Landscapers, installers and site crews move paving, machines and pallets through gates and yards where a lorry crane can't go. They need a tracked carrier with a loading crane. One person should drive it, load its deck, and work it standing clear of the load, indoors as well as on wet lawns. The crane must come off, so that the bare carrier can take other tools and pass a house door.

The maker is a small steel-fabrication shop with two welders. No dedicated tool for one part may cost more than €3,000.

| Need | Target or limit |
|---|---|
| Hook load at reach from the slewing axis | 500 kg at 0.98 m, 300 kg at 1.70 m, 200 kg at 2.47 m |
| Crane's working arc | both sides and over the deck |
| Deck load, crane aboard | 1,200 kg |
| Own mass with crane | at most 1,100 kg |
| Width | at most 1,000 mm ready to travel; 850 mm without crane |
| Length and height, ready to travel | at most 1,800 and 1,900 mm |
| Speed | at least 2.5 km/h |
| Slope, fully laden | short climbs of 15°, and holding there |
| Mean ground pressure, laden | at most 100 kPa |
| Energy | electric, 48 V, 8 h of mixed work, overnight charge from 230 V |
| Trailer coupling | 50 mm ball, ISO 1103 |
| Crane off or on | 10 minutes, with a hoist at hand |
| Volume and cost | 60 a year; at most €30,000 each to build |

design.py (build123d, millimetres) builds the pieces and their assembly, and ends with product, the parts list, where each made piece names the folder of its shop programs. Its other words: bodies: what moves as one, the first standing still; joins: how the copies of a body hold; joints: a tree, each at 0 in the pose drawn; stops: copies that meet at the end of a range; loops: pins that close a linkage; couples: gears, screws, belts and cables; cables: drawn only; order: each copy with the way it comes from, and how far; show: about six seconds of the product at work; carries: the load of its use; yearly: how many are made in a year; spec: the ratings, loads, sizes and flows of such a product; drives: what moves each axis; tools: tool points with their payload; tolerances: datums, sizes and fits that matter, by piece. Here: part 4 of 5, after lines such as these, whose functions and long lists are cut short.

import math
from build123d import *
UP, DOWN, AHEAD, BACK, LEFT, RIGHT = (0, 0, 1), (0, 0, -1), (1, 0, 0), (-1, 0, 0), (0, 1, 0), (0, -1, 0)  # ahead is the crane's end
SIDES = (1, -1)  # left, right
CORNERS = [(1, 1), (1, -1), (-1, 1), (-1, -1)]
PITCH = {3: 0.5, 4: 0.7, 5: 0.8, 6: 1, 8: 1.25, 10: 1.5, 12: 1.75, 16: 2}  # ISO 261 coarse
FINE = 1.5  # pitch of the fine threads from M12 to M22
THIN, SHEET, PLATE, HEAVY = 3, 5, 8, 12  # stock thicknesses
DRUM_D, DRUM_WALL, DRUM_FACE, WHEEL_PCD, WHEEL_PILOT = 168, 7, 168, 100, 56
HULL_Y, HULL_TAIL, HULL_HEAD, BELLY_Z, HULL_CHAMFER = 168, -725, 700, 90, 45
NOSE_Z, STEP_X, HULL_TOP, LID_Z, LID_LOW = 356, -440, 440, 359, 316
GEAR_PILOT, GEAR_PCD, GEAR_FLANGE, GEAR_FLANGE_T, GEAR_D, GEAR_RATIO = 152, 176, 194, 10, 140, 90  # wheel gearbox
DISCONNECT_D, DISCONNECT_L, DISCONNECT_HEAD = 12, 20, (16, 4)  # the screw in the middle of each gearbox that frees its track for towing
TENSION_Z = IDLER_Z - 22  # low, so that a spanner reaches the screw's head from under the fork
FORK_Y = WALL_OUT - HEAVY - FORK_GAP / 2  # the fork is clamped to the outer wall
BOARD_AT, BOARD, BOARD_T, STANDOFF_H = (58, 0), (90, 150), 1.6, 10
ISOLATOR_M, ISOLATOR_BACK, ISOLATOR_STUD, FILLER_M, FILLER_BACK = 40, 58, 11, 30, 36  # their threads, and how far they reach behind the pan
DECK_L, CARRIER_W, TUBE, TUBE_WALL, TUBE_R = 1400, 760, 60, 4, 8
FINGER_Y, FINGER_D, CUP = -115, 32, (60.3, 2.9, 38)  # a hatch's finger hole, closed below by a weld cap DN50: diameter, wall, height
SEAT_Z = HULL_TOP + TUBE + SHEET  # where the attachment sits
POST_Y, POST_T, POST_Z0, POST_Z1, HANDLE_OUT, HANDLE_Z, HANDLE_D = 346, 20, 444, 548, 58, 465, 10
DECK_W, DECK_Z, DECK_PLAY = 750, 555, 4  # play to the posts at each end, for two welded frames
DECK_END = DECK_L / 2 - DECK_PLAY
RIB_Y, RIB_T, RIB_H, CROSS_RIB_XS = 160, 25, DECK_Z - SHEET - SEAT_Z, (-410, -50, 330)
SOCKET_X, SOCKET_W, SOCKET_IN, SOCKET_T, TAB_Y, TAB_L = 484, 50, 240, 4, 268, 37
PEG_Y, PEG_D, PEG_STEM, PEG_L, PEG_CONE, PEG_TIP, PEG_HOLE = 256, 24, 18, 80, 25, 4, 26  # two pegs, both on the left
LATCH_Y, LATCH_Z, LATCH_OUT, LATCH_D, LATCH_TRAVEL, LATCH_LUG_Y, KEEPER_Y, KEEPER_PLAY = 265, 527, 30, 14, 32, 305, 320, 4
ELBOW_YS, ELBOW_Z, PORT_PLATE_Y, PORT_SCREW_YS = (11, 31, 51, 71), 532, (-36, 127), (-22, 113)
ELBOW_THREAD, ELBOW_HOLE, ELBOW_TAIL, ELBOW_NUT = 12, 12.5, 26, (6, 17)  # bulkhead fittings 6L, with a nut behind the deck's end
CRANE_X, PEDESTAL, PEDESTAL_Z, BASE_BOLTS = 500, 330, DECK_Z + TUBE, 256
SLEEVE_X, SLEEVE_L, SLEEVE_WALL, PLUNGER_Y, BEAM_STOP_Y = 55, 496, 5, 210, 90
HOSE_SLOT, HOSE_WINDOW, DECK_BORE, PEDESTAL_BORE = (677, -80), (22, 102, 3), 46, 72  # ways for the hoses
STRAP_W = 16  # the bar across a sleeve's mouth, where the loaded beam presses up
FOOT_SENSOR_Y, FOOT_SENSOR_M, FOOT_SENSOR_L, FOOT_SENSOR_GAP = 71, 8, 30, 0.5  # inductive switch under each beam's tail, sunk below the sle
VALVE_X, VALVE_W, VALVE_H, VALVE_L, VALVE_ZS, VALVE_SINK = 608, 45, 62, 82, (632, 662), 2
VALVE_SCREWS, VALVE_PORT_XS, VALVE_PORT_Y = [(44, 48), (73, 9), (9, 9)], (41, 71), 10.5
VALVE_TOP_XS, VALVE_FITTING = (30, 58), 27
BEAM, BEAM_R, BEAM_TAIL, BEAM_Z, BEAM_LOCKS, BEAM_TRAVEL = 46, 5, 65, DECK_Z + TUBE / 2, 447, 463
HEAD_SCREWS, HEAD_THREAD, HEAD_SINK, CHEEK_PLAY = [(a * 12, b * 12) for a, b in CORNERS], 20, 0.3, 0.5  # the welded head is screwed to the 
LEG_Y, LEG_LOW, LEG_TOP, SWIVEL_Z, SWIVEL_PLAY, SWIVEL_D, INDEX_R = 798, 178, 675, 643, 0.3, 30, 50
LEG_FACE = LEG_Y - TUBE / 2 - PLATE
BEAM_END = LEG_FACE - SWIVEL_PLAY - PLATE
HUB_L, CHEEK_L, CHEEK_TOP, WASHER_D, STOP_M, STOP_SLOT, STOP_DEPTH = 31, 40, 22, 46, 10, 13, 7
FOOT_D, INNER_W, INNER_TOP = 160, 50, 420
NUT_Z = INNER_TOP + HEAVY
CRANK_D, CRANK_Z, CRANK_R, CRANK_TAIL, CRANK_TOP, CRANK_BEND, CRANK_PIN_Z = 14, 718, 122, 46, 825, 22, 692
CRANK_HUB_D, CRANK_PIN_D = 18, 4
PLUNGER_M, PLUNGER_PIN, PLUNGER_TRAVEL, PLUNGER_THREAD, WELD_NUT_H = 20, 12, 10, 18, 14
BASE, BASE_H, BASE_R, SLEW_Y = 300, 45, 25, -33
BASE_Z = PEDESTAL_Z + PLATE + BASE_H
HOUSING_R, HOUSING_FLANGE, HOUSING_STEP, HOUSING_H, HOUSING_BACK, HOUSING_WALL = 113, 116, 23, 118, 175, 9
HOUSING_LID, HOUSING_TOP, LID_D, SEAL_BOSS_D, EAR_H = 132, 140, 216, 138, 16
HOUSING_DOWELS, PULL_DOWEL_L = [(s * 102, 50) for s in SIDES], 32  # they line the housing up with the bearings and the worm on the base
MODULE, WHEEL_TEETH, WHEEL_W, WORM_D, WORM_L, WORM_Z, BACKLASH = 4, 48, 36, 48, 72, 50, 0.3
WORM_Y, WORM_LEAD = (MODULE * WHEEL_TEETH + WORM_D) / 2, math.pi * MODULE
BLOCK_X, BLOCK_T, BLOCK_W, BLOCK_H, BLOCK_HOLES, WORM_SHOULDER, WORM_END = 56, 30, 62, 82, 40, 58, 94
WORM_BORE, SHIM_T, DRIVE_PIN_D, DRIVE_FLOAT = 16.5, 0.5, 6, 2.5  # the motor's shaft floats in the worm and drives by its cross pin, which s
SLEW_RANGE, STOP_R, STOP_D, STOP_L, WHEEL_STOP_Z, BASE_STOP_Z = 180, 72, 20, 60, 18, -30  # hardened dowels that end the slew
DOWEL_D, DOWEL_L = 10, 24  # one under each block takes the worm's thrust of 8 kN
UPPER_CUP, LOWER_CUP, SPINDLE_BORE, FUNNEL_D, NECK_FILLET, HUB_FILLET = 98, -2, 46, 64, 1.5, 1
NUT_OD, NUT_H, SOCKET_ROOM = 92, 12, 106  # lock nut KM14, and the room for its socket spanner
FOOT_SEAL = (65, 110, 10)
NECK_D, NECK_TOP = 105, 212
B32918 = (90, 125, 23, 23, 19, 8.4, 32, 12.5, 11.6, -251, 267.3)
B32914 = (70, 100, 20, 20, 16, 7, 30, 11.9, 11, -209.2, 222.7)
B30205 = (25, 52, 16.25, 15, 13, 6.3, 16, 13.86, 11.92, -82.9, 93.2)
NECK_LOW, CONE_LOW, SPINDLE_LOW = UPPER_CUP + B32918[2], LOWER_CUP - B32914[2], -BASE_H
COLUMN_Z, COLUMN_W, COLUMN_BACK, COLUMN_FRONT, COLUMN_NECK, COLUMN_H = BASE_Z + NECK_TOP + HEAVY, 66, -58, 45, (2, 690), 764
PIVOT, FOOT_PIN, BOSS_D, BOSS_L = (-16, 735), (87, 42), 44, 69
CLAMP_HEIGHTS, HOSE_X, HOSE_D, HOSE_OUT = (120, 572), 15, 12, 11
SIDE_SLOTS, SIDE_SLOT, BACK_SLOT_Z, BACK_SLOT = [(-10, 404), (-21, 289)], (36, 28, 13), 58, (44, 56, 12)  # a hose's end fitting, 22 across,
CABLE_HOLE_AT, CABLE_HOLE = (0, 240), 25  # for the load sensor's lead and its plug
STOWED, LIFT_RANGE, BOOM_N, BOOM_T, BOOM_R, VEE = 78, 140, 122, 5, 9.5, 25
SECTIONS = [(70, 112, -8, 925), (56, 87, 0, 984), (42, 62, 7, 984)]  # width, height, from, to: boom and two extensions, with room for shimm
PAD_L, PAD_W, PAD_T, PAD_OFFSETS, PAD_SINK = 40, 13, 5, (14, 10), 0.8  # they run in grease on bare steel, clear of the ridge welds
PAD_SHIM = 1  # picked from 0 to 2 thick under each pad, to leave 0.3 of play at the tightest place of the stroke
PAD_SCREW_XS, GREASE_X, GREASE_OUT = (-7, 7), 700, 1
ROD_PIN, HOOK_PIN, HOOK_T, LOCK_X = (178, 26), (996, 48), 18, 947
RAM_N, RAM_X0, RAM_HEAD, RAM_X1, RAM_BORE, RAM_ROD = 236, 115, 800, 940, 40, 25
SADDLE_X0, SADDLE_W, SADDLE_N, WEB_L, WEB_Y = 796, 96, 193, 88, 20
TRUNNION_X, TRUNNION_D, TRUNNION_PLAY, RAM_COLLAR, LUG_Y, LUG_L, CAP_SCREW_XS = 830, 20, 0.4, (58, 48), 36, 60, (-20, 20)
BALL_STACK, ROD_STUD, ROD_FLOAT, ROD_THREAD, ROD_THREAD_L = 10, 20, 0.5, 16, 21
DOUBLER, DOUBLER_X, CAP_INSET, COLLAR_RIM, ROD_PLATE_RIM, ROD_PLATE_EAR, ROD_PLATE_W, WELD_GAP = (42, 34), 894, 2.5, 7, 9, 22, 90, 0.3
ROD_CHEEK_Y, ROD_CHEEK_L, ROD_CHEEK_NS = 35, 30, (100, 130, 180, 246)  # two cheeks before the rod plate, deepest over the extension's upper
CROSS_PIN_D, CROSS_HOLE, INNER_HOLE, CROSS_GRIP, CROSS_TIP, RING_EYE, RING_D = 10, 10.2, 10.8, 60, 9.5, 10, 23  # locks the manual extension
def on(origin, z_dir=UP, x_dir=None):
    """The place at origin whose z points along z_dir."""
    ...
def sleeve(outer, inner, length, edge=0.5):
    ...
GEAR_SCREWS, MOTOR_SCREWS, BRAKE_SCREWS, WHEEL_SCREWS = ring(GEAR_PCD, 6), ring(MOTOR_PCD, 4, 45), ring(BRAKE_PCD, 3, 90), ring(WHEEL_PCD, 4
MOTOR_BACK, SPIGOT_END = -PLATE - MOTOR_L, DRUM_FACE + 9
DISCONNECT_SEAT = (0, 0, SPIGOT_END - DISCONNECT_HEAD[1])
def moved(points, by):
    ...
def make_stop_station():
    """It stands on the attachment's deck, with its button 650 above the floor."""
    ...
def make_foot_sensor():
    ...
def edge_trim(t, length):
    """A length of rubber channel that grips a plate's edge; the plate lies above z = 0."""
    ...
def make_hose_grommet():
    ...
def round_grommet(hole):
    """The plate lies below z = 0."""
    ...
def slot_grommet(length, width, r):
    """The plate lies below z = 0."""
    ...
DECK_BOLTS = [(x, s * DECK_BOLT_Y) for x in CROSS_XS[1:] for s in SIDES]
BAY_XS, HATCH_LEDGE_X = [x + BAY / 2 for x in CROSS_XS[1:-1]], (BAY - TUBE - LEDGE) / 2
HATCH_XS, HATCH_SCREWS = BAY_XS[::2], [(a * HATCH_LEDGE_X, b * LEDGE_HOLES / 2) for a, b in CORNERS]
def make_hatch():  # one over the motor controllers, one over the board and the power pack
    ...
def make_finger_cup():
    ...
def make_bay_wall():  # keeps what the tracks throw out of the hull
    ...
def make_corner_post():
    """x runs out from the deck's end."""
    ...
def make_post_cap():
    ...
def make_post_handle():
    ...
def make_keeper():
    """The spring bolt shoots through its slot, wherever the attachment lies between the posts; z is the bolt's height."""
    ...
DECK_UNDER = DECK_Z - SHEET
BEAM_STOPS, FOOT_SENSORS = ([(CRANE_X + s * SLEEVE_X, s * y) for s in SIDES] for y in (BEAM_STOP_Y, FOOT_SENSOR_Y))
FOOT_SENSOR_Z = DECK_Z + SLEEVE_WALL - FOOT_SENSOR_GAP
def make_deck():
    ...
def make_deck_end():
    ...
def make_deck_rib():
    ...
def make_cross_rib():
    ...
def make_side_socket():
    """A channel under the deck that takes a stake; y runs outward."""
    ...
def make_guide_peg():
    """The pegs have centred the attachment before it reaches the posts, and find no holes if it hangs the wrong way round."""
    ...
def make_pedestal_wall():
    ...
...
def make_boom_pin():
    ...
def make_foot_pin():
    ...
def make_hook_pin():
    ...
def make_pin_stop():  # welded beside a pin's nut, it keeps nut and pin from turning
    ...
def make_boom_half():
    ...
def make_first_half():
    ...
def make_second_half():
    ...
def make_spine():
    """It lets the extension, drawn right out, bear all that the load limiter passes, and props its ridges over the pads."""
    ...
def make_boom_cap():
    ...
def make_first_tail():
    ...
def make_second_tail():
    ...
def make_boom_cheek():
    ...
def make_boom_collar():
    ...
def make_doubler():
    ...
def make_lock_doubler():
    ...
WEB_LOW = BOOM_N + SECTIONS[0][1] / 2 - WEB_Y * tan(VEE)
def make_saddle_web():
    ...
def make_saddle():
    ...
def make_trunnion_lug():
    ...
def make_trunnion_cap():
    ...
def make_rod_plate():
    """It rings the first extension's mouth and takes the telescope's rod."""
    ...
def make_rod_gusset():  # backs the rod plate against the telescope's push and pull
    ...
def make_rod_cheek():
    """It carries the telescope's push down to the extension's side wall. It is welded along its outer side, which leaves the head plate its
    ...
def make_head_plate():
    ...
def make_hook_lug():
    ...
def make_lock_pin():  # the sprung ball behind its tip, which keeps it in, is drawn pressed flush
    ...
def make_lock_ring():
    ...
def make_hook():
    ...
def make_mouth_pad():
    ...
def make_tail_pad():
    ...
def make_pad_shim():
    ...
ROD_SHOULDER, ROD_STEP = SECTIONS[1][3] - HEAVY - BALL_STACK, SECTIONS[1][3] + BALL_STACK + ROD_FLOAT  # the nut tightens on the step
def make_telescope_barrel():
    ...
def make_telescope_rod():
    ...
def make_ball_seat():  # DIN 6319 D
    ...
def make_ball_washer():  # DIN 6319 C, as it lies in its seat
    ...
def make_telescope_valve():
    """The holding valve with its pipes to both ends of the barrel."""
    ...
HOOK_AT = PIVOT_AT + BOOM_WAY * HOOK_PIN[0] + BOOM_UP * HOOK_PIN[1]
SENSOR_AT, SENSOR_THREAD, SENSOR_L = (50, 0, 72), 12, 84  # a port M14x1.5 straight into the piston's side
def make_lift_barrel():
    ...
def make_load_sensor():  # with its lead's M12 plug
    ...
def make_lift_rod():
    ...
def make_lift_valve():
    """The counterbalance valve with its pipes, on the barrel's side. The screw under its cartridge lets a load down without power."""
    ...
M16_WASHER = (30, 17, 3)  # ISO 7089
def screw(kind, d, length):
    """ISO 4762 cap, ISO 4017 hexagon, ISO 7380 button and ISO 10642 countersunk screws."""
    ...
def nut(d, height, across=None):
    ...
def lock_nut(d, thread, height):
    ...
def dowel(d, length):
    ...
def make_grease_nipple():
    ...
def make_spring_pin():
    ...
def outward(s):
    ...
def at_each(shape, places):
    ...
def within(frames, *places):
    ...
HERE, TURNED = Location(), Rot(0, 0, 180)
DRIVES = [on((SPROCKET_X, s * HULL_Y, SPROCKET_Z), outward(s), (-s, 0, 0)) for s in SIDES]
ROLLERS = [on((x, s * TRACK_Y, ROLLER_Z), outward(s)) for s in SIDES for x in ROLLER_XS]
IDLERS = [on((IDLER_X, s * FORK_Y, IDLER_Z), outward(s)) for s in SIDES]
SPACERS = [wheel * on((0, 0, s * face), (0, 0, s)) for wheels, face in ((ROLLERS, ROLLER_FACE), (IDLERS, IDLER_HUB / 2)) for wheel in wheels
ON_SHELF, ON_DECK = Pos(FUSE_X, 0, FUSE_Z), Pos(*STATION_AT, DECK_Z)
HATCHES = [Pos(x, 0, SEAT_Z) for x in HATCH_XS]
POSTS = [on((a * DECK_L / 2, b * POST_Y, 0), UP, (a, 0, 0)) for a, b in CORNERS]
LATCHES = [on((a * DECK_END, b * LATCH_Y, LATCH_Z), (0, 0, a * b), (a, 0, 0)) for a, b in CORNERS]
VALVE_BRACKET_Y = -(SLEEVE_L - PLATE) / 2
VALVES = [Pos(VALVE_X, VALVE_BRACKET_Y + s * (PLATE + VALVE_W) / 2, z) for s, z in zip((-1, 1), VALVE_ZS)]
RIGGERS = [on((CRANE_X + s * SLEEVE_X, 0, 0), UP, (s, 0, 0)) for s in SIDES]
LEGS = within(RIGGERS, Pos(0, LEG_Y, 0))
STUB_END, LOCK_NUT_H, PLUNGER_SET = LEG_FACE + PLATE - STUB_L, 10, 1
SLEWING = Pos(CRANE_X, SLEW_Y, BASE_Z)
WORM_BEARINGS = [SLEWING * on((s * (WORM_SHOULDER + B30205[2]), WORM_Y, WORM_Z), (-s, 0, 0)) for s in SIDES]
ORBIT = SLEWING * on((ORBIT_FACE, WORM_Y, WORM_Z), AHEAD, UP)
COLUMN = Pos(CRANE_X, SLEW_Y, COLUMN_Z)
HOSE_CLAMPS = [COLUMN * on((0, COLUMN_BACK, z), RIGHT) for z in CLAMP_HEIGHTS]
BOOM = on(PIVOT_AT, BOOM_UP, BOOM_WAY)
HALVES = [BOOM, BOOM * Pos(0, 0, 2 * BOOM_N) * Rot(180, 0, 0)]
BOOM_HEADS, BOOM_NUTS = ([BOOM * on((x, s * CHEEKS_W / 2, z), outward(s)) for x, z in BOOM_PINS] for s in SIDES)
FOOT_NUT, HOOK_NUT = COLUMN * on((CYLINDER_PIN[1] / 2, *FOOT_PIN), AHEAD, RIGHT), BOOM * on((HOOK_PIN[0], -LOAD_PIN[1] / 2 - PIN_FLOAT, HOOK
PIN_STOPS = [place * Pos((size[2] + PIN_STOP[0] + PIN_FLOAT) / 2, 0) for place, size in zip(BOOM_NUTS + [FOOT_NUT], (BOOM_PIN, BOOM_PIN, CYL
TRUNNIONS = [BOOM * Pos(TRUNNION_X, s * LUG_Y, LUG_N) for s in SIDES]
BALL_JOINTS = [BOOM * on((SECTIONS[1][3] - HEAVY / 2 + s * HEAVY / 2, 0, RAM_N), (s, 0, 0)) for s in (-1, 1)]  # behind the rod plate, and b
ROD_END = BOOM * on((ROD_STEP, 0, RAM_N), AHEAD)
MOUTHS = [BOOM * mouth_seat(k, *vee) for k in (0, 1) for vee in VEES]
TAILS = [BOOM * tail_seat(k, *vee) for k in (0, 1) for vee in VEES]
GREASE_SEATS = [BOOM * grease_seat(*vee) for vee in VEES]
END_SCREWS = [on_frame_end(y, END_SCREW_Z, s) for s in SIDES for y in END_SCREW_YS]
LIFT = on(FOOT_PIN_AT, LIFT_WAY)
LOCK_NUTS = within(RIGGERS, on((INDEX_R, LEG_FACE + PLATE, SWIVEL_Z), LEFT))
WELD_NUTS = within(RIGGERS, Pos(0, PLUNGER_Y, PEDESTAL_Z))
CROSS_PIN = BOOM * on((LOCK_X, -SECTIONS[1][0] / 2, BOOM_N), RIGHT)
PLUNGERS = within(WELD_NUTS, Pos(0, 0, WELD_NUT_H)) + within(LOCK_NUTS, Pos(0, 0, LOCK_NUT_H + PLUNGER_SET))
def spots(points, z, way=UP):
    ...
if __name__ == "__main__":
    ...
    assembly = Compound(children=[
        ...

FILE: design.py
        *at_each(make_bay_wall(), [Pos(x, s * (HULL_Y + PLATE / 2), HULL_TOP) for x in BAY_XS for s in SIDES]),  # Bay wall
        *at_each(make_hatch(), HATCHES),  # Hatch
        *at_each(make_finger_cup(), within(HATCHES, Pos(0, FINGER_Y, -SHEET))),  # Finger cup
        *at_each(screw("ISO10642", 6, 16), within(HATCHES, *spots(HATCH_SCREWS, 0))),  # Hatch screw
        *at_each(make_corner_post(), POSTS),  # Corner post
        *at_each(make_post_cap(), within(POSTS, Pos(0, 0, POST_Z1))),  # Post cap
        *at_each(make_post_handle(), POSTS),  # Post handle
        *at_each(make_keeper(), [on((a * DECK_L / 2, b * KEEPER_Y, LATCH_Z), UP, (a, 0, 0)) for a, b in CORNERS]),  # Keeper
        *at_each(screw("ISO4762", 12, 16), spots(DECK_BOLTS, HULL_TOP + TUBE_WALL)),  # Deck bolt

        make_deck(),  # Deck-1
        *at_each(make_deck_end(), [on((s * (DECK_END - PLATE / 2), 0, 0), UP, (-s, 0, 0)) for s in SIDES]),  # Deck end
        *at_each(make_deck_rib(), [on((0, s * (RIB_Y - RIB_T / 2), SEAT_Z + RIB_H / 2), outward(s)) for s in SIDES]),  # Deck rib
        *at_each(make_cross_rib(), [on((x - RIB_T / 2, 0, SEAT_Z + RIB_H / 2), AHEAD) for x in CROSS_RIB_XS]),  # Cross rib
        *at_each(make_side_socket(), [on((a * SOCKET_X, 0, 0), UP, (b, 0, 0)) for a, b in CORNERS]),  # Side socket
        *at_each(make_guide_peg(), [Pos(s * SOCKET_X, PEG_Y, SEAT_Z) for s in SIDES]),  # Guide peg
        *at_each(make_beam_sleeve(), within(RIGGERS, Pos(0, 0, BEAM_Z))),  # Beam sleeve
        *at_each(make_sleeve_strap(), within(RIGGERS, Pos(0, (SLEEVE_L - STRAP_W) / 2, PEDESTAL_Z))),  # Sleeve strap
        *at_each(make_glide(), within(RIGGERS, *spots(FLOOR_GLIDES, DECK_Z), *spots(TAIL_GLIDES, BEAM_Z + BEAM / 2 - SLEEVE_WALL))),  # Glide
        *at_each(make_pedestal_wall(), within([Pos(CRANE_X, 0, DECK_Z)], HERE, TURNED)),  # Pedestal wall
        *at_each(make_pedestal_filler(), [on((CRANE_X, s * (PEDESTAL / 2 - SHEET), BEAM_Z), outward(s)) for s in SIDES]),  # Pedestal filler
        *at_each(make_pedestal_boss(), spots(moved(BASE_HOLES, (CRANE_X, 0)), DECK_Z)),  # Pedestal boss
        Pos(CRANE_X, 0, PEDESTAL_Z) * make_pedestal_top(),  # Pedestal top-1
        Pos(CRANE_X, SLEW_Y, DECK_Z) * make_hose_grommet(),  # Hose grommet-1
        *at_each(edge_trim(SHEET, HOSE_WINDOW[0] - 2 * HOSE_WINDOW[2]), [on((HOSE_SLOT[0], HOSE_SLOT[1] + s * HOSE_WINDOW[1] / 2, DECK_Z - SHEET / 2), outward(s), UP) for s in SIDES]),  # Hose trim
        Pos(0, VALVE_BRACKET_Y, 0) * make_valve_bracket(),  # Valve bracket-1
        VALVES[0] * make_diverter_valve(),  # Diverter valve-1
        VALVES[1] * make_supply_valve(),  # Supply valve-1
        *at_each(make_link_pipe(), [Pos(VALVE_X + x, VALVE_BRACKET_Y, 0) for x in VALVE_TOP_XS]),  # Link pipe
        *at_each(screw("ISO4762", 6, 50), [valve * on((x, s * (VALVE_W / 2 - VALVE_SINK), z), outward(s)) for valve, s in zip(VALVES, (-1, 1)) for x, z in VALVE_SCREWS]),  # Valve screw
        ON_DECK * make_stop_station(),  # Stop station-1
        *at_each(make_foot_sensor(), spots(FOOT_SENSORS, FOOT_SENSOR_Z)),  # Foot sensor
        *at_each(nut(FOOT_SENSOR_M, 4), spots(FOOT_SENSORS, DECK_UNDER, DOWN)),  # Sensor nut
        Pos(-DECK_END - THIN, 0, 0) * make_port_plate(),  # Port plate-1
        *at_each(make_port_elbow(), [on((-DECK_END - THIN, y, ELBOW_Z), BACK, DOWN) for y in ELBOW_YS]),  # Port elbow
        *at_each(nut(ELBOW_THREAD, *ELBOW_NUT), [on((PLATE - DECK_END, y, ELBOW_Z), AHEAD, UP) for y in ELBOW_YS]),  # Elbow nut
        *at_each(make_latch_lug(), within(LATCHES, Pos(0, LATCH_LUG_Y - LATCH_Y, 0))),  # Latch lug
        *at_each(make_latch_case(), LATCHES),  # Latch case
        *at_each(make_latch_bolt(), LATCHES),  # Latch bolt
        *at_each(nut(PLUNGER_M, WELD_NUT_H), WELD_NUTS),  # Weld nut
        *at_each(make_plunger_body(), PLUNGERS),  # Plunger body
        *at_each(make_plunger_pin(), PLUNGERS),  # Plunger pin
        *at_each(nut(PLUNGER_M, LOCK_NUT_H), LOCK_NUTS),  # Thin nut

        *at_each(make_beam(), within(RIGGERS, Pos(0, 0, BEAM_Z))),  # Beam
        *at_each(screw("ISO4762", STOP_M, 16), spots(BEAM_STOPS, DECK_UNDER, DOWN)),  # Beam stop
        *at_each(make_beam_plate(), within(RIGGERS, Pos(0, BEAM_END, SWIVEL_Z))),  # Beam plate
        *at_each(make_beam_cheek(), within(RIGGERS, *[Pos(s * (BEAM + CHEEK_PLAY + SHEET) / 2, BEAM_END, 0) for s in SIDES])),  # Beam cheek
        *at_each(screw("ISO10642", 8, 25), within(RIGGERS, *[on((x, BEAM_END + PLATE - HEAD_SINK, BEAM_Z + z), LEFT) for x, z in HEAD_SCREWS])),  # Head screw
        *at_each(make_swivel_hub(), within(RIGGERS, on((0, BEAM_END, SWIVEL_Z), RIGHT, UP))),  # Swivel hub
        *at_each(make_grease_nipple(), within(RIGGERS, Pos(0, BEAM_END - HUB_L / 2, SWIVEL_Z + BEAM / 2)) + within(GREASE_SEATS, Pos(0, 0, GREASE_OUT))),  # Grease nipple
        *at_each(make_leg_plate(), within(RIGGERS, Pos(0, LEG_FACE, SWIVEL_Z))),  # Leg plate
        *at_each(make_swivel_stub(), within(RIGGERS, on((0, LEG_FACE + PLATE, SWIVEL_Z), RIGHT))),  # Swivel stub
        *at_each(make_swivel_washer(), within(RIGGERS, on((0, STUB_END, SWIVEL_Z), RIGHT))),  # Swivel washer
        *at_each(screw("ISO4017", 12, 25), within(RIGGERS, on((0, STUB_END - SHEET, SWIVEL_Z), RIGHT))),  # Swivel bolt
        *at_each(make_leg_tube(), within(LEGS, Pos(0, 0, LEG_LOW))),  # Leg tube
        *at_each(make_leg_cap(), within(LEGS, Pos(0, 0, LEG_TOP - PLATE))),  # Leg cap
        *at_each(make_inner_leg(), within(LEGS, Pos(0, 0, SHEET))),  # Inner leg
        *at_each(make_foot(), LEGS),  # Foot
        *at_each(make_nut_seat(), within(LEGS, Pos(0, 0, INNER_TOP))),  # Nut seat
        *at_each(make_jack_nut(), within(LEGS, Pos(0, 0, NUT_Z))),  # Jack nut
        *at_each(screw("ISO4762", 4, 20), within(LEGS, *spots(NUT_SCREWS, NUT_Z + 10))),  # Nut screw
        *at_each(make_jack_screw(), LEGS),  # Jack screw
        *at_each(sleeve(24, 8.4, 2, 0), within(LEGS, Pos(0, 0, SCREW_LOW - 2))),  # Jack washer
        *at_each(screw("ISO4762", 8, 16), within(LEGS, on((0, 0, SCREW_LOW - 2), DOWN))),  # Jack stop
        *at_each(make_thrust_washer(), within(LEGS, Pos(0, 0, THRUST_Z))),  # Thrust washer
        *at_each(make_thrust_race(), within(LEGS, Pos(0, 0, THRUST_Z))),  # Thrust race
        *at_each(make_crank_hub(), within(LEGS, Pos(0, 0, CRANK_Z - CRANK_D / 2 - CRANK_HUB))),  # Crank hub
        *at_each(make_crank(), within(LEGS, Pos(0, 0, CRANK_Z))),  # Crank
        *at_each(make_spring_pin(), within(LEGS, on((-CRANK_HUB_D / 2, 0, CRANK_PIN_Z), AHEAD))),  # Spring pin

        SLEWING * make_crane_base(),  # Crane base-1
        *at_each(sleeve(*M16_WASHER, 0), spots(moved(BASE_HOLES, (CRANE_X, 0)), BASE_Z)),  # Base washer
        *at_each(screw("ISO4017", 16, 80), spots(moved(BASE_HOLES, (CRANE_X, 0)), BASE_Z + M16_WASHER[2])),  # Base bolt
        SLEWING * make_slew_housing(),  # Slew housing-1
        *at_each(screw("ISO4762", 12, 40), within([SLEWING], *spots(HOUSING_SCREWS, BASE_SINK - BASE_H, DOWN))),  # Housing screw
        *at_each(make_pull_dowel(), within([SLEWING], *spots(HOUSING_DOWELS, PULL_DOWEL_IN - PULL_DOWEL_L))),  # Housing dowel
        SLEWING * Pos(*FILL_PLUG, HOUSING_H + 3) * make_fill_plug(),  # Fill plug-1
        *at_each(make_worm_block(), [SLEWING * on((s * BLOCK_X, WORM_Y, WORM_Z), (s, 0, 0), (0, s, 0)) for s in SIDES]),  # Worm block
        *at_each(screw("ISO4762", 10, 40), within([SLEWING], *spots(BLOCK_SCREWS, BASE_SINK - BASE_H, DOWN))),  # Block screw
        *at_each(dowel(DOWEL_D, DOWEL_L), within([SLEWING], *spots(BLOCK_DOWELS, -DOWEL_L / 2))),  # Block dowel
        SLEWING * on((0, WORM_Y, WORM_Z), AHEAD, RIGHT) * make_worm(),  # Worm-1
        *at_each(taper_cup(B30205), WORM_BEARINGS),  # Worm cup
        *at_each(make_worm_shim(), within(WORM_BEARINGS, Pos(0, 0, -SHIM_T))),  # Worm shim
        *at_each(taper_cone(B30205), WORM_BEARINGS),  # Worm cone
        ORBIT * make_orbit_motor(),  # Slew motor-1
        ORBIT * Rot(0, 0, 90) * make_orbit_shaft(),  # Slew motor shaft-1
        *at_each(screw("ISO4762", 8, 25), within([ORBIT], *spots(ORBIT_SCREWS, 10))),  # Slew motor screw
        SLEWING * make_spindle(),  # Spindle-1
        SLEWING * make_worm_wheel(),  # Worm wheel-1
        *at_each(dowel(STOP_D, STOP_L), within([SLEWING], Pos(*WHEEL_STOP, WHEEL_STOP_Z), *spots(BASE_STOPS, BASE_STOP_Z))),  # Stop pin
        SLEWING * KEY_SEAT * make_wheel_key(),  # Wheel key-1
        SLEWING * Pos(0, 0, LOWER_CUP) * make_wheel_spacer(),  # Wheel spacer-1
        SLEWING * Pos(0, 0, UPPER_CUP) * taper_cup(B32918),  # Upper cup-1
        SLEWING * Pos(0, 0, UPPER_CUP) * taper_cone(B32918),  # Upper cone-1
        SLEWING * on((0, 0, LOWER_CUP), DOWN) * taper_cup(B32914),  # Lower cup-1
        SLEWING * on((0, 0, LOWER_CUP), DOWN) * taper_cone(B32914),  # Lower cone-1
        SLEWING * on((0, 0, CONE_LOW), DOWN) * make_spindle_nut(),  # Spindle nut-1
        SLEWING * Pos(0, 0, HOUSING_TOP) * shaft_seal(NECK_D, B32918[1], 12),  # Neck seal-1
        SLEWING * on((0, 0, -BASE_H), DOWN) * shaft_seal(*FOOT_SEAL),  # Foot seal-1

        COLUMN * make_column_flange(),  # Column flange-1
        COLUMN * Pos((COLUMN_W - SHEET) / 2, 0, 0) * make_column_side(),  # Column side-1
        COLUMN * Pos((SHEET - COLUMN_W) / 2, 0, 0) * make_hose_side(),  # Hose side-1
        COLUMN * make_column_back(),  # Column back-1
        COLUMN * on(Vector(0, COLUMN_FRONT, 0) + FRONT_WAY * (FRONT_L / 2 + 0.35), Vector(AHEAD).cross(FRONT_WAY)) * make_column_front(),  # Column front-1
        *at_each(make_column_ear(), [COLUMN * Pos(s * (COLUMN_W + PLATE) / 2, 0, 0) for s in SIDES]),  # Column ear
        COLUMN * on((-BOSS_L / 2, *PIVOT), AHEAD) * make_pivot_boss(),  # Pivot boss-1
        *at_each(make_bush(), [COLUMN * on((s * BOSS_L / 2, *PIVOT), (-s, 0, 0)) for s in SIDES]),  # Pivot bush
        *at_each(make_hose_clamp(), HOSE_CLAMPS),  # Hose clamp
        *at_each(screw("ISO4762", 6, 20), within(HOSE_CLAMPS, Pos(0, 0, 2 * HOSE_OUT - 7))),  # Clamp screw
        COLUMN * on((0, COLUMN_BACK, BACK_SLOT_Z), RIGHT) * slot_grommet(*BACK_SLOT),  # Back grommet-1
        *at_each(slot_grommet(*SIDE_SLOT), [COLUMN * on((-COLUMN_W / 2, *at), BACK) for at in SIDE_SLOTS]),  # Side grommet
        COLUMN * on((COLUMN_W / 2, *CABLE_HOLE_AT), AHEAD) * round_grommet(CABLE_HOLE),  # Cable grommet-1
        COLUMN * on((-CYLINDER_PIN[1] / 2, *FOOT_PIN), BACK) * make_foot_pin(),  # Foot pin-1
        FOOT_NUT * Pos(0, 0, PIN_FLOAT) * nut(16, 14.8),  # Foot pin nut-1
        LIFT * make_lift_barrel(),  # Lift barrel-1
        LIFT * make_lift_rod(),  # Lift rod-1
        LIFT * make_lift_valve(),  # Lift valve-1
        LIFT * Pos(SENSOR_AT) * make_load_sensor(),  # Load sensor-1

        *at_each(make_boom_half(), HALVES),  # Boom half
        BOOM * Pos(SECTIONS[0][2], 0, 0) * make_boom_cap(),  # Boom cap-1
        *at_each(make_boom_cheek(), [BOOM * Pos(0, s * (SECTIONS[0][0] + PLATE) / 2, 0) for s in SIDES]),  # Boom cheek
        BOOM * Pos(SECTIONS[0][3], 0, 0) * make_boom_collar(),  # Boom collar-1
        *at_each(make_doubler(), [BOOM * on((DOUBLER_X, s * SECTIONS[0][0] / 2, BOOM_N), outward(s)) for s in SIDES]),  # Doubler

        *at_each(make_saddle_web(), [BOOM * on((SADDLE_X0 + WEB_L / 2, s * WEB_Y, (SADDLE_N + WEB_LOW) / 2), outward(s)) for s in SIDES]),  # Saddle web
        BOOM * Pos(0, 0, SADDLE_N) * make_saddle(),  # Saddle-1
        *at_each(make_trunnion_lug(), TRUNNIONS),  # Trunnion lug
        *at_each(make_trunnion_cap(), TRUNNIONS),  # Trunnion cap
        *at_each(sleeve(*PIN_WASHER, 0), BOOM_HEADS),  # Pin washer
        *at_each(make_boom_pin(), within(BOOM_HEADS, Pos(0, 0, PIN_WASHER[2]))),  # Boom pin
        *at_each(nut(20, 18), within(BOOM_NUTS, Pos(0, 0, PIN_FLOAT))),  # Pin nut
        *at_each(make_pin_stop(), PIN_STOPS),  # Pin stop
        BOOM * make_telescope_barrel(),  # Telescope barrel-1
        BOOM * make_telescope_rod(),  # Telescope rod-1
        BOOM * make_telescope_valve(),  # Telescope valve-1
        *at_each(screw("ISO4762", 6, 20), within(TRUNNIONS, *[Pos(x, 0, PLATE) for x in CAP_SCREW_XS])),  # Saddle screw
        *at_each(make_ball_seat(), BALL_JOINTS),  # Ball seat
        *at_each(make_ball_washer(), BALL_JOINTS),  # Ball washer
        ROD_END * sleeve(*M16_WASHER, 0),  # Rod washer-1
        ROD_END * Pos(0, 0, M16_WASHER[2]) * nut(ROD_THREAD, 14.8),  # Rod nut-1
        *at_each(make_first_half(), HALVES),  # First half
        BOOM * Pos(SECTIONS[1][2], 0, 0) * make_first_tail(),  # First tail-1
        BOOM * Pos(SECTIONS[1][3], 0, 0) * make_rod_plate(),  # Rod plate-1
        BOOM * Pos(SECTIONS[1][3] - HEAVY, 0, 0) * make_rod_gusset(),  # Rod gusset-1
        *at_each(make_rod_cheek(), [BOOM * Pos(SECTIONS[1][3], s * ROD_CHEEK_Y, 0) for s in SIDES]),  # Rod cheek
        BOOM * on((LOCK_X, SECTIONS[1][0] / 2, BOOM_N), LEFT) * make_lock_doubler(),  # Lock doubler-1
        CROSS_PIN * make_lock_pin(),  # Lock pin-1
        CROSS_PIN * Pos(RING_D / 2, 0, RING_EYE) * make_lock_ring(),  # Lock ring-1
        *at_each(make_second_half(), HALVES),  # Second half
        BOOM * make_spine(),  # Spine-1
        BOOM * Pos(SECTIONS[2][2], 0, 0) * make_second_tail(),  # Second tail-1
        BOOM * Pos(SECTIONS[2][3], 0, 0) * make_head_plate(),  # Head plate-1
        *at_each(make_hook_lug(), [BOOM * Pos(0, s * (LOAD_PIN[1] - PLATE) / 2, 0) for s in SIDES]),  # Hook lug
        *at_each(make_pad_shim(), within(MOUTHS, Pos(0, 0, -BOOM_T - PAD_SHIM)) + TAILS),  # Pad shim
        *at_each(make_mouth_pad(), within(MOUTHS, Pos(0, 0, -BOOM_T - PAD_SHIM - PAD_T))),  # Mouth pad
        *at_each(screw("ISO7380", 5, 10), within(MOUTHS, *[Pos(x, 0) for x in PAD_SCREW_XS])),  # Mouth screw
        *at_each(make_tail_pad(), within(TAILS, Pos(0, 0, PAD_SHIM))),  # Tail pad
        *at_each(screw("ISO10642", 4, 10), within(TAILS, *[Pos(x, 0, PAD_SHIM + PAD_T - PAD_SINK) for x in PAD_SCREW_XS])),  # Tail screw
        BOOM * on((HOOK_PIN[0], LOAD_PIN[1] / 2, HOOK_PIN[1]), LEFT) * make_hook_pin(),  # Hook pin-1
        HOOK_NUT * sleeve(24, 13, 2.5, 0),  # Hook washer-1
        HOOK_NUT * Pos(0, 0, 2.5) * lock_nut(12, 10.8, 14.4),  # Hook nut-1
        Pos(HOOK_AT) * make_hook(),  # Hook-1
    ])


# ================================================================ The product
YEARLY = 60
S235, S355, C45, ALLOY, BRONZE = "mild steel S235", "structural steel S355", "steel C45", "alloy steel 42CrMo4", "phosphor bronze"
GREY, ANTHRACITE, RED, BLACK, ZINC, BRIGHT = "#9a9a9a paint", "#3c4547 paint", "#e00000 paint", "black paint", "zinc steel", "steel"
HANDS = ("left", "right")


def row(name, count=1, lot=0):
    """The names of count copies in a row; lot counts such rows."""
    return [f"{name}-{lot * count + k + 1}" for k in range(count)]


def one(lot, *names):
    """The copy of each piece that belongs to a side, corner or wheel."""
    return [f"{name}-{lot + 1}" for name in names]


def made(material, finish, *names):
    return {name: {"folder": name.lower().replace(" ", "_"), "material": material, "finish": finish} for name in names}


def standard(size, *names):
    return {name: {"bought": size} for name in names}


def bought(what, material, finish, grams, *threads):
    return {"bought": what, "material": material, "finish": finish, "grams": grams, **({"threads": [t for group in threads for t in group]} if threads else {})}


def thread(male, d, places, way, length, pitch=None):
    return [{"male": male, "d": d, "pitch": pitch or PITCH[d], "from": Vector(p), "to": Vector(p) + Vector(way) * length} for p in places]


def bearing(what, cup, cup_grams, cone, cone_grams):
    return {name: bought(what, "bearing steel 100Cr6", "ground steel", grams) for name, grams in ((cup, cup_grams), (cone, cone_grams))}


GEARBOX = f"planetary gearbox {GEAR_RATIO}:1 for wheel drives, 1200 N m, tapered roller output bearings, double lip seals, towing disconnect"
MOTOR = "permanent-magnet traction motor 48 V 2.2 kW, 4500 rpm, 4.7 N m, 12 N m peak, with encoder and temperature sensor"
BRAKE = "spring-applied holding brake 12 N m, 24 V 30 W"
ORBIT_MOTOR = "hydraulic orbital motor 32 cm3, 40 N m at 100 bar, with crossover relief valves"
LIFT_CYLINDER = "hydraulic cylinder 60/35 x 340, 200 bar, with counterbalance valve and manual lowering screw"
TELESCOPE_CYLINDER = "hydraulic cylinder 40/25 x 720, 200 bar, with trunnions and double holding valve"
DIVERTER = "hydraulic 6/2 diverter valve G1/4, 250 bar, coil 24 V 30 W, with two cutting-ring fittings 8L"
LEAD_SCREW = "lead screw Tr20x4 with bronze flange nut, self-locking"
THRUST = "thrust ball bearing 51201"
PLUNGER, LATCH = "spring index plunger M20x1.5, hardened pin 12, with knob", "spring bolt latch 14 mm, with a horn that holds it open"
DETENT_PIN = "quick-release cross pin 10 x 60 with sprung ball and pull ring, 47 kN in double shear"
PANEL_THREAD, LAMP_THREAD = (thread(True, d, [(0, 0, 0)], DOWN, 12, FINE) for d in (22, 20))

PIECES = {
    **made(S235, GREY, "Hull tub", "Frame end", "Right frame end", "Side cover", "Right side cover", "Motor lid", "Cover boss", "Cover tongue", "Skid post",
           "Switch panel", "Carrier plate", "Hatch", "Bay wall", "Ledge", "Post handle", "Fuse shelf"),
    **made(S355, GREY, "Hull side", "Hull bulkhead", "Hull flange", "Inner wall", "Outer wall", "Frame top", "Frame bulkhead", "Skid", "Fork plate",
           "Fork bridge", "Deck rail", "Cross tube", "Corner post", "Post cap", "Keeper", "Wear strip", "Fork guide"),
    **made("wear steel 450 HB", ZINC, "Sprocket ring"),
    **made(S355, ZINC, "Sprocket drum", "Sprocket disc"),
    **made("ductile iron", GREY, "Roller", "Idler"),
    **made(C45, ZINC, "Roller axle", "Idler axle", "Axle spacer"),
    **made("aluminium 5052-H32", "aluminium", "Drive tray", "Radio tray"),
    **made("FR4", "green", "Control board"),
    **made(S235, ANTHRACITE, "Deck", "Side socket", "Pedestal wall", "Pedestal filler", "Port plate", "Crank", "Crank hub"),
    **made(S355, ANTHRACITE, "Deck end", "Latch lug", "Deck rib", "Cross rib", "Beam sleeve", "Pedestal boss", "Pedestal top", "Valve bracket", "Leg plate",
           "Swivel stub", "Leg tube", "Leg cap", "Inner leg", "Foot", "Nut seat", "Guide peg", "Sleeve strap", "Beam plate", "Beam cheek", "Swivel hub", "Swivel washer"),
    **made("PTFE", "white plastic", "Glide"),
    **made(S235, ZINC, "Link pipe"),
    **made(S355, RED, "Crane base", "Spindle", "Column flange", "Column side", "Hose side", "Column back", "Column front", "Column ear", "Pivot boss", "Pin stop"),
    **made(S355, RED, "Boom half", "Boom cap", "Boom cheek", "Boom collar", "Doubler", "Saddle web", "Saddle", "First half", "Rod plate", "Rod gusset",
           "First tail", "Lock doubler", "Second half", "Second tail", "Head plate", "Hook lug", "Spine", "Trunnion lug", "Trunnion cap"),
    **made("ductile iron", BLACK, "Slew housing"),
    **made(C45, BRIGHT, "Worm block", "Wheel spacer"),
    **made(ALLOY, BRIGHT, "Worm"),
    **made(ALLOY, ZINC, "Beam", "Boom pin", "Foot pin", "Hook pin"),
    **made(BRONZE, "bronze", "Mouth pad", "Tail pad"),
    **made("stainless steel 304", "stainless steel", "Pad shim"),
    **made(S355, RED, "Rod cheek"),
    **made(S235, GREY, "Tow rib"),
    **standard("ISO7380 M8x20", "Cover screw"), **standard("ISO7380 M8x12", "End screw"), **standard("ISO7380 M6x16", "Lid screw"),
    **standard("ISO7380 M6x10", "Panel screw"), **standard("ISO7380 M5x10", "Mouth screw"),
    **standard("ISO10642 M8x45", "Skid screw"), **standard("ISO10642 M8x25", "Head screw"), **standard("ISO10642 M6x16", "Hatch screw"),
    **standard("ISO10642 M4x10", "Tail screw"),
    **standard("ISO4017 M16x40", "Tow bolt"), **standard("ISO4017 M16x60", "Tension screw"), **standard("ISO4017 M16x80", "Base bolt"),
    **standard("ISO4017 M10x20", "Fork bolt"),
    **standard("ISO4017 M12x170", "Roller bolt"), **standard("ISO4017 M12x160", "Idler bolt"), **standard("ISO4017 M12x30", "Wheel bolt"),
    **standard("ISO4017 M12x25", "Swivel bolt"),
    **standard("ISO4762 M12x40", "Housing screw"), **standard("ISO4762 M12x16", "Deck bolt"), **standard("ISO4762 M10x40", "Block screw"),
    **standard("ISO4762 M8x25", "Slew motor screw"), **standard("ISO4762 M8x20", "Gearbox screw"),
    **standard("ISO4762 M10x16", "Beam stop"), **standard("ISO4762 M8x16", "Jack stop"), **standard("ISO4762 M8x12", "Floor screw"),
    **standard("ISO4762 M6x60", "Brake screw"), **standard("ISO4762 M6x50", "Valve screw"),
    **standard("ISO4762 M6x20", "Motor screw", "Tray screw", "Clamp screw", "Saddle screw"), **standard("ISO4762 M6x12", "Charger screw"),
    **standard("ISO4762 M6x8", "Earth screw"), **standard("ISO4762 M5x10", "Unit screw"), **standard("ISO4762 M4x20", "Nut screw"),
    **standard("ISO4762 M3x6", "Board screw"),
    **standard("ISO4032 M16", "Tow nut"), **standard("ISO4035 M16", "Tension nut"), **standard("ISO4035 M20x1.5", "Thin nut"),
    **standard("ISO4035 M12x1.5", "Elbow nut"), **standard("ISO4035 M8x1", "Sensor nut"),
    **standard("ISO4032 M20x1.5", "Pin nut"), **standard("ISO4032 M16x1.5", "Foot pin nut", "Rod nut"), **standard("ISO7040 M12", "Idler nut", "Hook nut"),
    **standard("ISO2338 10x24", "Block dowel"), **standard("ISO7089 M10", "Fork washer"), **standard("ISO7089 M12", "Hook washer"),
    **standard("ISO7089 M16", "Base washer", "Rod washer"),
    **bearing("sealed ball bearing 6205-2RS, 25 x 52 x 15, greased for life", "Outer ring", 82, "Inner ring", 46),
    **bearing("taper roller bearing 32918, 90 x 125 x 23", "Upper cup", 290, "Upper cone", 540),
    **bearing("taper roller bearing 32914, 70 x 100 x 20", "Lower cup", 170, "Lower cone", 320),
    **bearing("taper roller bearing 30205, 25 x 52 x 16.25", "Worm cup", 50, "Worm cone", 100),
    **bearing(THRUST, "Thrust race", 21, "Thrust washer", 13),
    "Track": bought("non-marking rubber track 200 x 72 x 47: an endless toothed belt with steel cords and cores", "rubber", "#8c8c8c rubber", 45000),
    "Tow ball": bought("flange tow ball 50 mm, ISO 1103", "forged steel", GREY, 1600),
    "Gearbox housing": bought(GEARBOX, "cast iron", GREY, 12500, thread(False, 6, [(x, y, -PLATE) for x, y in MOTOR_SCREWS], UP, 14)),
    "Gearbox output": bought(GEARBOX, "steel", ZINC, 5000, thread(False, 12, [(x, y, DRUM_FACE) for x, y in WHEEL_SCREWS], DOWN, 21),
                             thread(False, DISCONNECT_D, [DISCONNECT_SEAT], DOWN, 2 * DISCONNECT_L)),
    "Disconnect screw": bought(GEARBOX, "steel", "blackened steel", 20, thread(True, DISCONNECT_D, [DISCONNECT_SEAT], DOWN, DISCONNECT_L)),
    "Gearbox input": bought(GEARBOX, "steel", BRIGHT, 550),
    "Motor stator": bought(MOTOR, "aluminium, iron and copper", BLACK, 6000, thread(False, 6, [(x, y, MOTOR_BACK) for x, y in BRAKE_SCREWS], UP, 14)),
    "Motor rotor": bought(MOTOR, "steel and magnets", BRIGHT, 2500),
    "Brake body": bought(BRAKE, S235, ZINC, 2344),
    "Brake disc": bought(BRAKE, "steel hub, aluminium disc with linings", "black linings", 255),
    "Battery": bought("LiFePO4 battery 48 V 180 Ah, 200 A, with its own fuse, protection board, thermistors and CAN", "steel case", "#30343a paint", 95000),
    "Power pack": bought("hydraulic power pack 48 V 2 kW, 4 l/min at 200 bar, with tank, level switch, filter, relief valve, relay and open-centre proportional 4/3 valve",
                         "steel and aluminium", BLACK, 24000),
    "Charger": bought("battery charger 230 V to 48 V 25 A, sealed, fused", "aluminium", "aluminium", 3800),
    "Motor controller": bought("motor controller 48 V, 50 A, 130 A peak, with precharge, safe torque off, CAN and 24 V brake output", "aluminium and plastic", "black plastic", 900),
    "Contactor": bought("main contactor 48 V 200 A, coil 24 V, with mirror contact", "plastic and copper", "black plastic", 650),
    "Main fuse": bought("fuse box 58 V: 160 A main fuse, three 80 A branch fuses on a bar, 32 A charger fuse and 10 A control fuse", "plastic and copper", "black plastic", 260),
    "Converter": bought("DC-DC converter 48 V to 24 V 10 A, fused", "aluminium", "aluminium", 550),
    "Radio receiver": bought("safety radio receiver 2.4 GHz, 24 V 3 W, with CAN and two stop relays", "plastic", "#d9a400 plastic", 400),
    "Standoff": bought("male-female hexagon standoff M3 x 10 + 6, 5.5 across flats, brass", "brass", "brass", 2, thread(True, 3, [(0, 0, 0)], DOWN, 6),
                       thread(False, 3, [(0, 0, STANDOFF_H)], DOWN, 7)),
    "Stop button": bought("emergency stop switch 22 mm, two NC contacts, 24 V 10 A", "plastic", "#d01010 plastic", 70, PANEL_THREAD),
    "Stop station": bought("emergency stop switch in a sealed case, two NC contacts, 24 V 10 A, with cable gland", "plastic", "#d01010 plastic", 220),
    "Isolator": bought("battery isolator switch 48 V 250 A, lockable, sealed, M40x1.5 panel mount", "plastic and copper", "#d01010 plastic", 260,
                       thread(True, ISOLATOR_M, [(0, 0, 0)], DOWN, 12, FINE)),
    "Isolator nut": bought("brass panel nut M40x1.5", "brass", "nickel", 19, thread(False, ISOLATOR_M, [(0, 0, 0)], UP, 4, FINE)),
    "Oil filler": bought("remote oil filler elbow M30x1.5, with breather cap and 22 mm hose spigot", "plastic", "black plastic", 70,
                         thread(True, FILLER_M, [(0, 0, 0)], DOWN, 12, FINE)),
    "Filler nut": bought("brass panel nut M30x1.5", "brass", "nickel", 14, thread(False, FILLER_M, [(0, 0, 0)], UP, 4, FINE)),
    "Foot sensor": bought("inductive proximity sensor M8x1, flush, switching at 1.5 mm, 24 V, with lead", "stainless steel 304", "stainless steel", 10,
                          thread(True, FOOT_SENSOR_M, [(0, 0, 0)], DOWN, FOOT_SENSOR_L - 6, 1)),
    "Key switch": bought("key switch 22 mm, 60 V 10 A", "plastic and zinc", "black plastic", 80, PANEL_THREAD),
    "Charging inlet": bought("sealed panel inlet 230 V 16 A, three poles, with cap", "plastic", "#1c4fa0 plastic", 45, PANEL_THREAD),
    "Tool socket": bought("sealed panel socket 24 V 5 A, 16 poles, with a cap that bridges the stop circuit", "plastic", "black plastic", 45, PANEL_THREAD),
    "Oil coupler": bought("flat-face hydraulic bulkhead coupler ISO 16028, size 6, 250 bar", "steel", ZINC, 260, PANEL_THREAD),
    "Lamp": bought("sealed LED lamp 24 V 3 W", "plastic", "white plastic", 60, LAMP_THREAD),
    "Aerial": bought("half-wave stub aerial 2.4 GHz, 70 long, sealed, M20x1.5 panel mount", "plastic", "black plastic", 60, LAMP_THREAD),
    "Panel nut": bought("brass panel nut M22x1.5", "brass", "nickel", 7, thread(False, 22, [(0, 0, 0)], UP, 3, FINE)),
    "Lamp nut": bought("brass panel nut M20x1.5", "brass", "nickel", 5, thread(False, 20, [(0, 0, 0)], UP, 3, FINE)),
    "Earth tag": bought("insulated ring terminal for an M6 earth screw, 2.5 mm2", "copper, tinned", "tin", 1.2),
    "Earth washer": bought("serrated lock washer DIN 6798 A M6, 6.4 x 11 x 0.7", "spring steel", ZINC, 0.4),
    "Cable trim": bought("self-gripping edge trim for 8 mm plate, cut to length", "rubber", "black rubber", 12),
    "Hose trim": bought("self-gripping edge trim for 5 mm plate, cut to length", "rubber", "black rubber", 1),
    **{name: bought(f"rubber grommet for a {hole}, 5 mm panel", "rubber", "black rubber", grams) | {"flexible": True} for name, hole, grams in (
        ("Hose grommet", "46 mm hole, 46 x 40", 8), ("Cable grommet", "25 mm hole, 25 x 19", 3), ("Back grommet", "44 x 56 slot", 7), ("Side grommet", "36 x 28 slot", 4))},
    "Finger cup": bought("weld cap DN50, 60.3 x 2.9, EN 10253", S235, GREY, 170),
    "Diverter valve": bought(f"{DIVERTER} and four elbows with their hose ends", "cast iron", ZINC, 3100),
    "Supply valve": bought(f"{DIVERTER}, two elbows and two straight adapters with their hose ends", "cast iron", ZINC, 3100),
    "Port elbow": bought("hydraulic bulkhead elbow 6L, M12x1.5, with cap", "steel", ZINC, 95, thread(True, ELBOW_THREAD, [(0, 0, 0)], DOWN, ELBOW_TAIL, FINE)),
    "Latch case": bought(LATCH, "steel", ZINC, 230),
    "Latch bolt": bought(LATCH, "steel", ZINC, 200),
    "Plunger body": bought(PLUNGER, "steel", ZINC, 65, thread(True, PLUNGER_M, [(0, 0, 0)], DOWN, PLUNGER_THREAD, FINE)),
    "Plunger pin": bought(PLUNGER, "hardened steel and plastic", "#e00000 plastic", 55),
    "Weld nut": bought("weld nut M20x1.5", "steel", BRIGHT, 50, thread(False, PLUNGER_M, [(0, 0, 0)], UP, WELD_NUT_H, FINE)),
    "Grease nipple": bought("grease nipple M6, DIN 71412 A, straight", "steel", ZINC, 3, thread(True, 6, [(0, 0, 0)], DOWN, 5.5)),
    "Jack screw": bought(LEAD_SCREW, C45, BRIGHT, 720, thread(False, 8, [(0, 0, SCREW_LOW)], UP, 18)),
    "Jack nut": bought(LEAD_SCREW, BRONZE, "bronze", 210),
    "Jack washer": bought("large or penny washer ISO7093 M8, 24 x 2, zinc steel", "steel", ZINC, 6),
    "Spring pin": bought("slotted spring pin 4 x 18", "spring steel", "blackened steel", 1),
    "Fill plug": bought("screw plug DIN908 M16x1.5, steel, hexagon socket 8", "steel", "blackened steel", 24, thread(True, 16, [(0, 0, 0)], DOWN, 12, FINE)),
    "Slew motor": bought(ORBIT_MOTOR, "cast iron", BLACK, 2300),
    "Slew motor shaft": bought(ORBIT_MOTOR, "steel", BRIGHT, 120),
    "Stop pin": bought("hardened dowel pin 20 m6 x 60, steel, ISO 8734", "hardened steel, 60 HRC", "ground steel", 146),
    "Housing dowel": bought("hardened dowel pin 10 m6 x 32 with a tapped end, steel, ISO 8735", "hardened steel, 60 HRC", "ground steel", 17),
    "Worm shim": bought("shim ring DIN 988, 42 x 52 x 0.5", "steel", BRIGHT, 3),
    "Pin washer": bought("support washer DIN 988, 25 x 35 x 2, hardened", "spring steel", ZINC, 7),
    # A throat needs a worm hob: the wheel is a gear maker's stock size, ordered with its bore, keyway and pin hole
    "Worm wheel": bought("throated worm wheel, module 4, 48 teeth, single start, right hand, centre distance 120, spun bronze CuSn12Ni", BRONZE, "bronze", 9100),
    "Wheel key": bought("parallel key DIN6885 A 22 x 14 x 63, steel C45", C45, BRIGHT, 141),
    "Spindle nut": bought("slotted lock nut KM14, M70x2, self-locking", "steel", BRIGHT, 240, thread(False, B32914[0], [(0, 0, 0)], UP, NUT_H, 2)),
    "Neck seal": bought("rotary shaft seal 105 x 125 x 12, type AS, nbr", "rubber NBR", "black rubber", 70),
    "Foot seal": bought("rotary shaft seal 65 x 110 x 10, type AS, nbr", "rubber NBR", "black rubber", 75),
    "Pivot bush": bought("wrapped composite bush 25 x 28 x 25", "steel, bronze and PTFE", "bronze", 23),
    "Hose clamp": bought("twin hose clamp DIN 3015-3, 12 mm", "PP", "#e00000 plastic", 30),
    "Lift barrel": bought(LIFT_CYLINDER, "steel", RED, 5600, thread(False, 14, [SENSOR_AT], DOWN, SENSOR_THREAD + 3, FINE)),
    "Lift rod": bought(LIFT_CYLINDER, "steel", RED, 4700),
    "Lift valve": bought(LIFT_CYLINDER, "steel", ZINC, 1200),
    "Load sensor": bought("two-channel pressure sensor 250 bar, 4 to 20 mA, 24 V, M14x1.5 with seal, M12 plug", "stainless steel 304", "stainless steel", 130,
                          thread(True, 14, [(0, 0, 0)], DOWN, SENSOR_THREAD, FINE)),
    "Telescope barrel": bought(TELESCOPE_CYLINDER, "steel", RED, 6300),
    "Telescope rod": bought(TELESCOPE_CYLINDER, "steel", "chrome", 3500, thread(True, ROD_THREAD, [(ROD_STEP, 0, RAM_N)], AHEAD, ROD_THREAD_L, FINE)),
    "Ball seat": bought("conical seat DIN 6319 D, 23.2 x 36 x 6.2, hardened", "hardened steel", ZINC, 25),
    "Ball washer": bought("spherical washer DIN 6319 C, 21 x 36, hardened", "hardened steel", ZINC, 23),
    "Telescope valve": bought(TELESCOPE_CYLINDER, "steel", ZINC, 1000),
    "Lock pin": bought(DETENT_PIN, "stainless steel 304", "stainless steel", 49),
    "Lock ring": bought(DETENT_PIN, "stainless steel 304", "stainless steel", 2),
    "Hook": bought("forged eye hook 1 t with safety latch", "forged steel", RED, 450),
}
PIECES["Frame bulkhead"]["threads"] = thread(False, 16, [(-HEAVY / 2, FORK_Y, TENSION_Z)], AHEAD, HEAVY)
for name, (d, grip, across, head, size, end) in (("Boom pin", BOOM_PIN), ("Foot pin", CYLINDER_PIN), ("Hook pin", LOAD_PIN)):
    PIECES[name]["threads"] = thread(True, size, [(0, 0, -grip - PIN_FLOAT - RELIEF_W)], DOWN, end - RELIEF_W, FINE if size > 12 else None)

BOOM_NIPPLES = row("Grease nipple", 6)[2:]
BODIES = {
    "carrier": ["Hull tub-1"],
    "column": one(0, "Spindle", "Worm wheel", "Wheel key", "Wheel spacer", "Stop pin", "Upper cone", "Lower cone", "Spindle nut", "Column flange",
                  "Column side", "Hose side", "Column back", "Column front", "Pivot boss", "Foot pin", "Foot pin nut", "Back grommet", "Cable grommet")
        + ["Pin stop-3"] + [name for k in (0, 1) for name in one(k, "Column ear", "Pivot bush", "Hose clamp", "Clamp screw", "Side grommet")],
    "worm": one(0, "Worm", "Slew motor shaft") + row("Worm cone", 2),
    "lift barrel": one(0, "Lift barrel", "Lift valve", "Load sensor"),
    "lift rod": ["Lift rod-1"],
    "boom": one(0, "Boom cap", "Boom collar", "Saddle") + row("Mouth screw", 8) + BOOM_NIPPLES + row("Saddle screw", 4) + row("Mouth pad", 4) + row("Pad shim", 4)
        + [name for k in (0, 1) for name in one(k, "Boom half", "Boom cheek", "Doubler", "Saddle web", "Trunnion lug", "Trunnion cap", "Boom pin", "Pin washer",
                                                "Pin nut", "Pin stop")],
    "telescope barrel": one(0, "Telescope barrel", "Telescope valve"),
    "telescope rod": one(0, "Telescope rod", "Rod washer", "Rod nut") + row("Ball washer", 2),
    "first extension": row("First half", 2) + one(0, "First tail", "Rod plate", "Rod gusset", "Lock doubler") + row("Rod cheek", 2) + row("Ball seat", 2)
        + row("Tail pad", 4) + row("Tail screw", 8) + row("Mouth pad", 4, 1) + row("Mouth screw", 8, 1) + row("Pad shim", 4, 1) + row("Pad shim", 4, 2),
    "second extension": row("Second half", 2) + row("Hook lug", 2) + one(0, "Spine", "Second tail", "Head plate", "Hook pin", "Hook washer", "Hook nut")
        + row("Tail pad", 4, 1) + row("Tail screw", 8, 1) + row("Pad shim", 4, 3),
    "extension lock": one(0, "Lock pin", "Lock ring"),
    "hook": ["Hook-1"],
}
# All welds are MAG welds, laid before coating. Every screw and nut without a lock of its own goes in with medium threadlocker.
# The slewing gear is filled at its plug with semi-fluid grease NLGI 00, up to the upper bearing; the neck seal and the foot seal keep it in.
# The hatches, the switch panel and the slew housing are bedded in sealant, which isn't drawn
JOINS, JOINTS, STOPS, COUPLES, MOTORS, ORDER = [], [], [], [], [], []


def join(kind, firsts, seconds):
    JOINS.extend([a, b, kind] for a in firsts for b in seconds)


def joint(name, kind, parent, at, axis, moves=None, **more):
    JOINTS.append({"name": name, "type": kind, "on": parent, "moves": moves or name, "at": Vector(at), "axis": Vector(axis), **more})


def stop(name, at, *between):
    STOPS.append({"joint": name, "at": at, "between": between})


def put(copies, way=None, travel=60, **more):
    return {"put": copies, **({"from": Vector(way), "travel": travel} if way else {}), **more}


def in_turn(copies, way, travel=60):
    return [put([name], way, travel) for name in copies]


def group(name, *steps):
    ORDER.append({"group": name, "steps": list(steps)})
    return ["@" + name]


def z_of(place, sign=1):
    return place.z_axis.direction * sign


def index_plunger(name, parent, k):
    BODIES[name] = one(k, "Plunger pin")
    joint(name, "slide", parent, PLUNGERS[k].position, z_of(PLUNGERS[k]), range=[0, PLUNGER_TRAVEL], holds_by=one(k, "Plunger pin", "Plunger body"))
    for at in (0, PLUNGER_TRAVEL):
        stop(name, at, *one(k, "Plunger pin", "Plunger body"))
    return put(one(k, "Plunger body", "Plunger pin"), z_of(PLUNGERS[k]))


def wheel(name, piece, lot, k, place):
    """A roller or idler on two ball bearings, with its axle and spacers."""
    BODIES[name] = one(lot, piece) + row("Outer ring", 2, k)
    join("press", one(lot, piece), row("Outer ring", 2, k))
    join("press", one(lot, piece + " axle"), row("Axle spacer", 2, k))
    joint(name, "hinge", "carrier", place.position, LEFT)
    ends = [(2 * k + e, z_of(place, s)) for e, s in enumerate(SIDES)]
    return group(name, put(one(lot, piece)), put(one(lot, piece + " axle"), z_of(place), 140),
                 *[put(one(e, "Inner ring", "Outer ring"), way) for e, way in ends], *[put(one(e, "Axle spacer"), way) for e, way in ends])


# ---- Hull
steps = [put(["Hull tub-1"]), put(["Hull bulkhead-1"], UP, 400), *in_turn(["Fuse shelf-1", "Ledge-5", "Tow rib-1"], UP, 250), put(row("Wear strip", 2), (-1, 0, -1))]
join("weld", ["Hull tub-1"], row("Hull side", 2) + row("Wear strip", 2) + ["Hull bulkhead-1"])
join("weld", ["Hull bulkhead-1"], row("Hull side", 2) + ["Fuse shelf-1", "Ledge-5"])
join("weld", ["Tow rib-1"], row("Hull side", 2) + ["Hull tub-1"])
for k, s in enumerate(SIDES):
    end, ledges, tabs = ["Frame end-1", "Right frame end-1"][k:k + 1], one(k, "Ledge") + one(k + 2, "Ledge"), row("Cover boss", 2, k) + row("Cover tongue", 2, k)
    join("weld", one(k, "Hull side"), one(k, "Hull flange", "Frame top", "Frame bulkhead") + ledges + end)
    join("weld", one(k, "Inner wall", "Outer wall"), one(k, "Frame top", "Frame bulkhead", "Fork guide") + end)
    join("weld", one(k, "Frame top"), one(k, "Frame bulkhead", "Fork guide") + end)
    join("weld", one(k, "Outer wall"), tabs)
    steps += [put(one(k, "Hull side"), outward(s)), put(ledges, UP, 250), *in_turn(one(k, "Hull flange", "Frame top"), outward(s)),
              *in_turn(one(k, "Inner wall", "Fork guide", "Outer wall"), DOWN, 250), put(one(k, "Frame bulkhead"), AHEAD, 320),
              put(end, outward(s), 240), put(tabs, outward(s))]
join("clamp", ["Hull bulkhead-1"], ["Cable trim-1"])
carrier = [put(group("hull", *steps)), put(["Cable trim-1"], path=[(0, 0, -10), (30, 0, 0), (0, 0, 150)]),
           *in_turn(one(0, "Earth washer", "Earth tag", "Earth screw"), BACK)]

# ---- Running gear and track drives
for k, (hand, s) in enumerate(zip(HANDS, SIDES)):
    out, inward, drive, rotor = outward(s), outward(-s), f"{hand} drive", f"{hand} rotor"
    BODIES[drive] = one(k, "Gearbox output", "Disconnect screw", "Sprocket ring", "Sprocket drum", "Sprocket disc") + row("Wheel bolt", 4, k)
    BODIES[rotor] = one(k, "Motor rotor", "Gearbox input", "Brake disc")
    for name in (drive, rotor):
        joint(name, "hinge", "carrier", DRIVES[k].position, LEFT)
    COUPLES.append({"follows": rotor, "drive": drive, "ratio": GEAR_RATIO, "between": one(k, "Gearbox input", "Gearbox output"), "unit": True})
    MOTORS.append({"joint": drive, "by": one(k, "Motor stator", "Motor rotor"), "rated": 390, "peak": 1000, "speed": 300, "brake": True})  # a laden turn on the spot takes 800
    join("weld", one(k, "Sprocket drum"), one(k, "Sprocket ring", "Sprocket disc"))
    join("weld", one(k, "Fork bridge"), row("Fork plate", 2, k))
    fork = group(f"{hand} fork", put(one(k, "Fork bridge")), put(one(2 * k, "Fork plate"), out), put(one(2 * k + 1, "Fork plate"), inward))
    tensioner = group(f"{hand} tensioner", put(fork), put(wheel(f"{hand} idler", "Idler", k, 6 + k, IDLERS[k]), AHEAD, 200),
                      put(one(k, "Idler bolt"), out, 180), put(one(k, "Idler nut"), inward))
    screw_and_nut = group(f"{hand} tension screw", put(one(k, "Tension screw")), put(one(k, "Tension nut"), BACK))
    carrier += [put(screw_and_nut, AHEAD), put(tensioner, AHEAD, 400), put(row("Fork washer", 2, k), out), put(row("Fork bolt", 2, k), out)]
    COUPLES.append({"follows": f"{hand} idler", "drive": drive, "between": one(k, "Idler", "Sprocket ring"), "belt": f"Track-{k + 1}"})
    for n in range(3 * k, 3 * k + 3):
        carrier += [put(wheel(f"roller {n + 1}", "Roller", n, n, ROLLERS[n]), DOWN, 150), put(one(n, "Roller bolt"), out, 200)]
        COUPLES.append({"follows": f"roller {n + 1}", "drive": drive, "between": one(n, "Roller") + one(k, "Sprocket ring"), "belt": f"Track-{k + 1}"})
    gear_motor = group(f"{hand} gear motor", put(one(k, "Gearbox housing", "Gearbox output", "Gearbox input", "Disconnect screw")),
                       put(one(k, "Motor stator", "Motor rotor"), inward), put(row("Motor screw", 4, k), inward, 130),
                       put(one(k, "Brake body", "Brake disc"), inward), put(row("Brake screw", 3, k), inward, 80))
    sprocket = group(f"{hand} sprocket", put(one(k, "Sprocket drum")), put(one(k, "Sprocket ring"), inward), put(one(k, "Sprocket disc"), out))
    carrier += [*[put(one(n, "End screw"), z_of(END_SCREWS[n]), 20) for n in (2 * k, 2 * k + 1)],  # they only close their holes in the frame's end
                put(gear_motor, out, 400), put(row("Gearbox screw", 6, k), out, 220), put(sprocket, out, 130), put(row("Wheel bolt", 4, k), out),
                put(row("Skid post", 4, k), UP), put(row("Skid", 2, k), UP), put(row("Skid screw", 4, k), UP),
                put(one(k, "Track"), in_place="wound"),  # endless: it is slipped over the sprocket and the slackened idler
                put(["Side cover-1", "Right side cover-1"][k:k + 1], out), put(row("Cover screw", 2, k), out)]

# ---- Inside the hull, and the carrier's deck
drive_tray = group("drive tray", put(["Drive tray-1"]), put(row("Motor controller", 2) + ["Contactor-1"], UP), put(row("Unit screw", 10), UP, 100))
radio_tray = group("radio tray", put(["Radio tray-1"]), put(["Converter-1", "Radio receiver-1"], UP), put(row("Unit screw", 4, 3), UP),
                   put(row("Standoff", 6), UP), put(["Control board-1"], UP), put(row("Board screw", 6), UP))
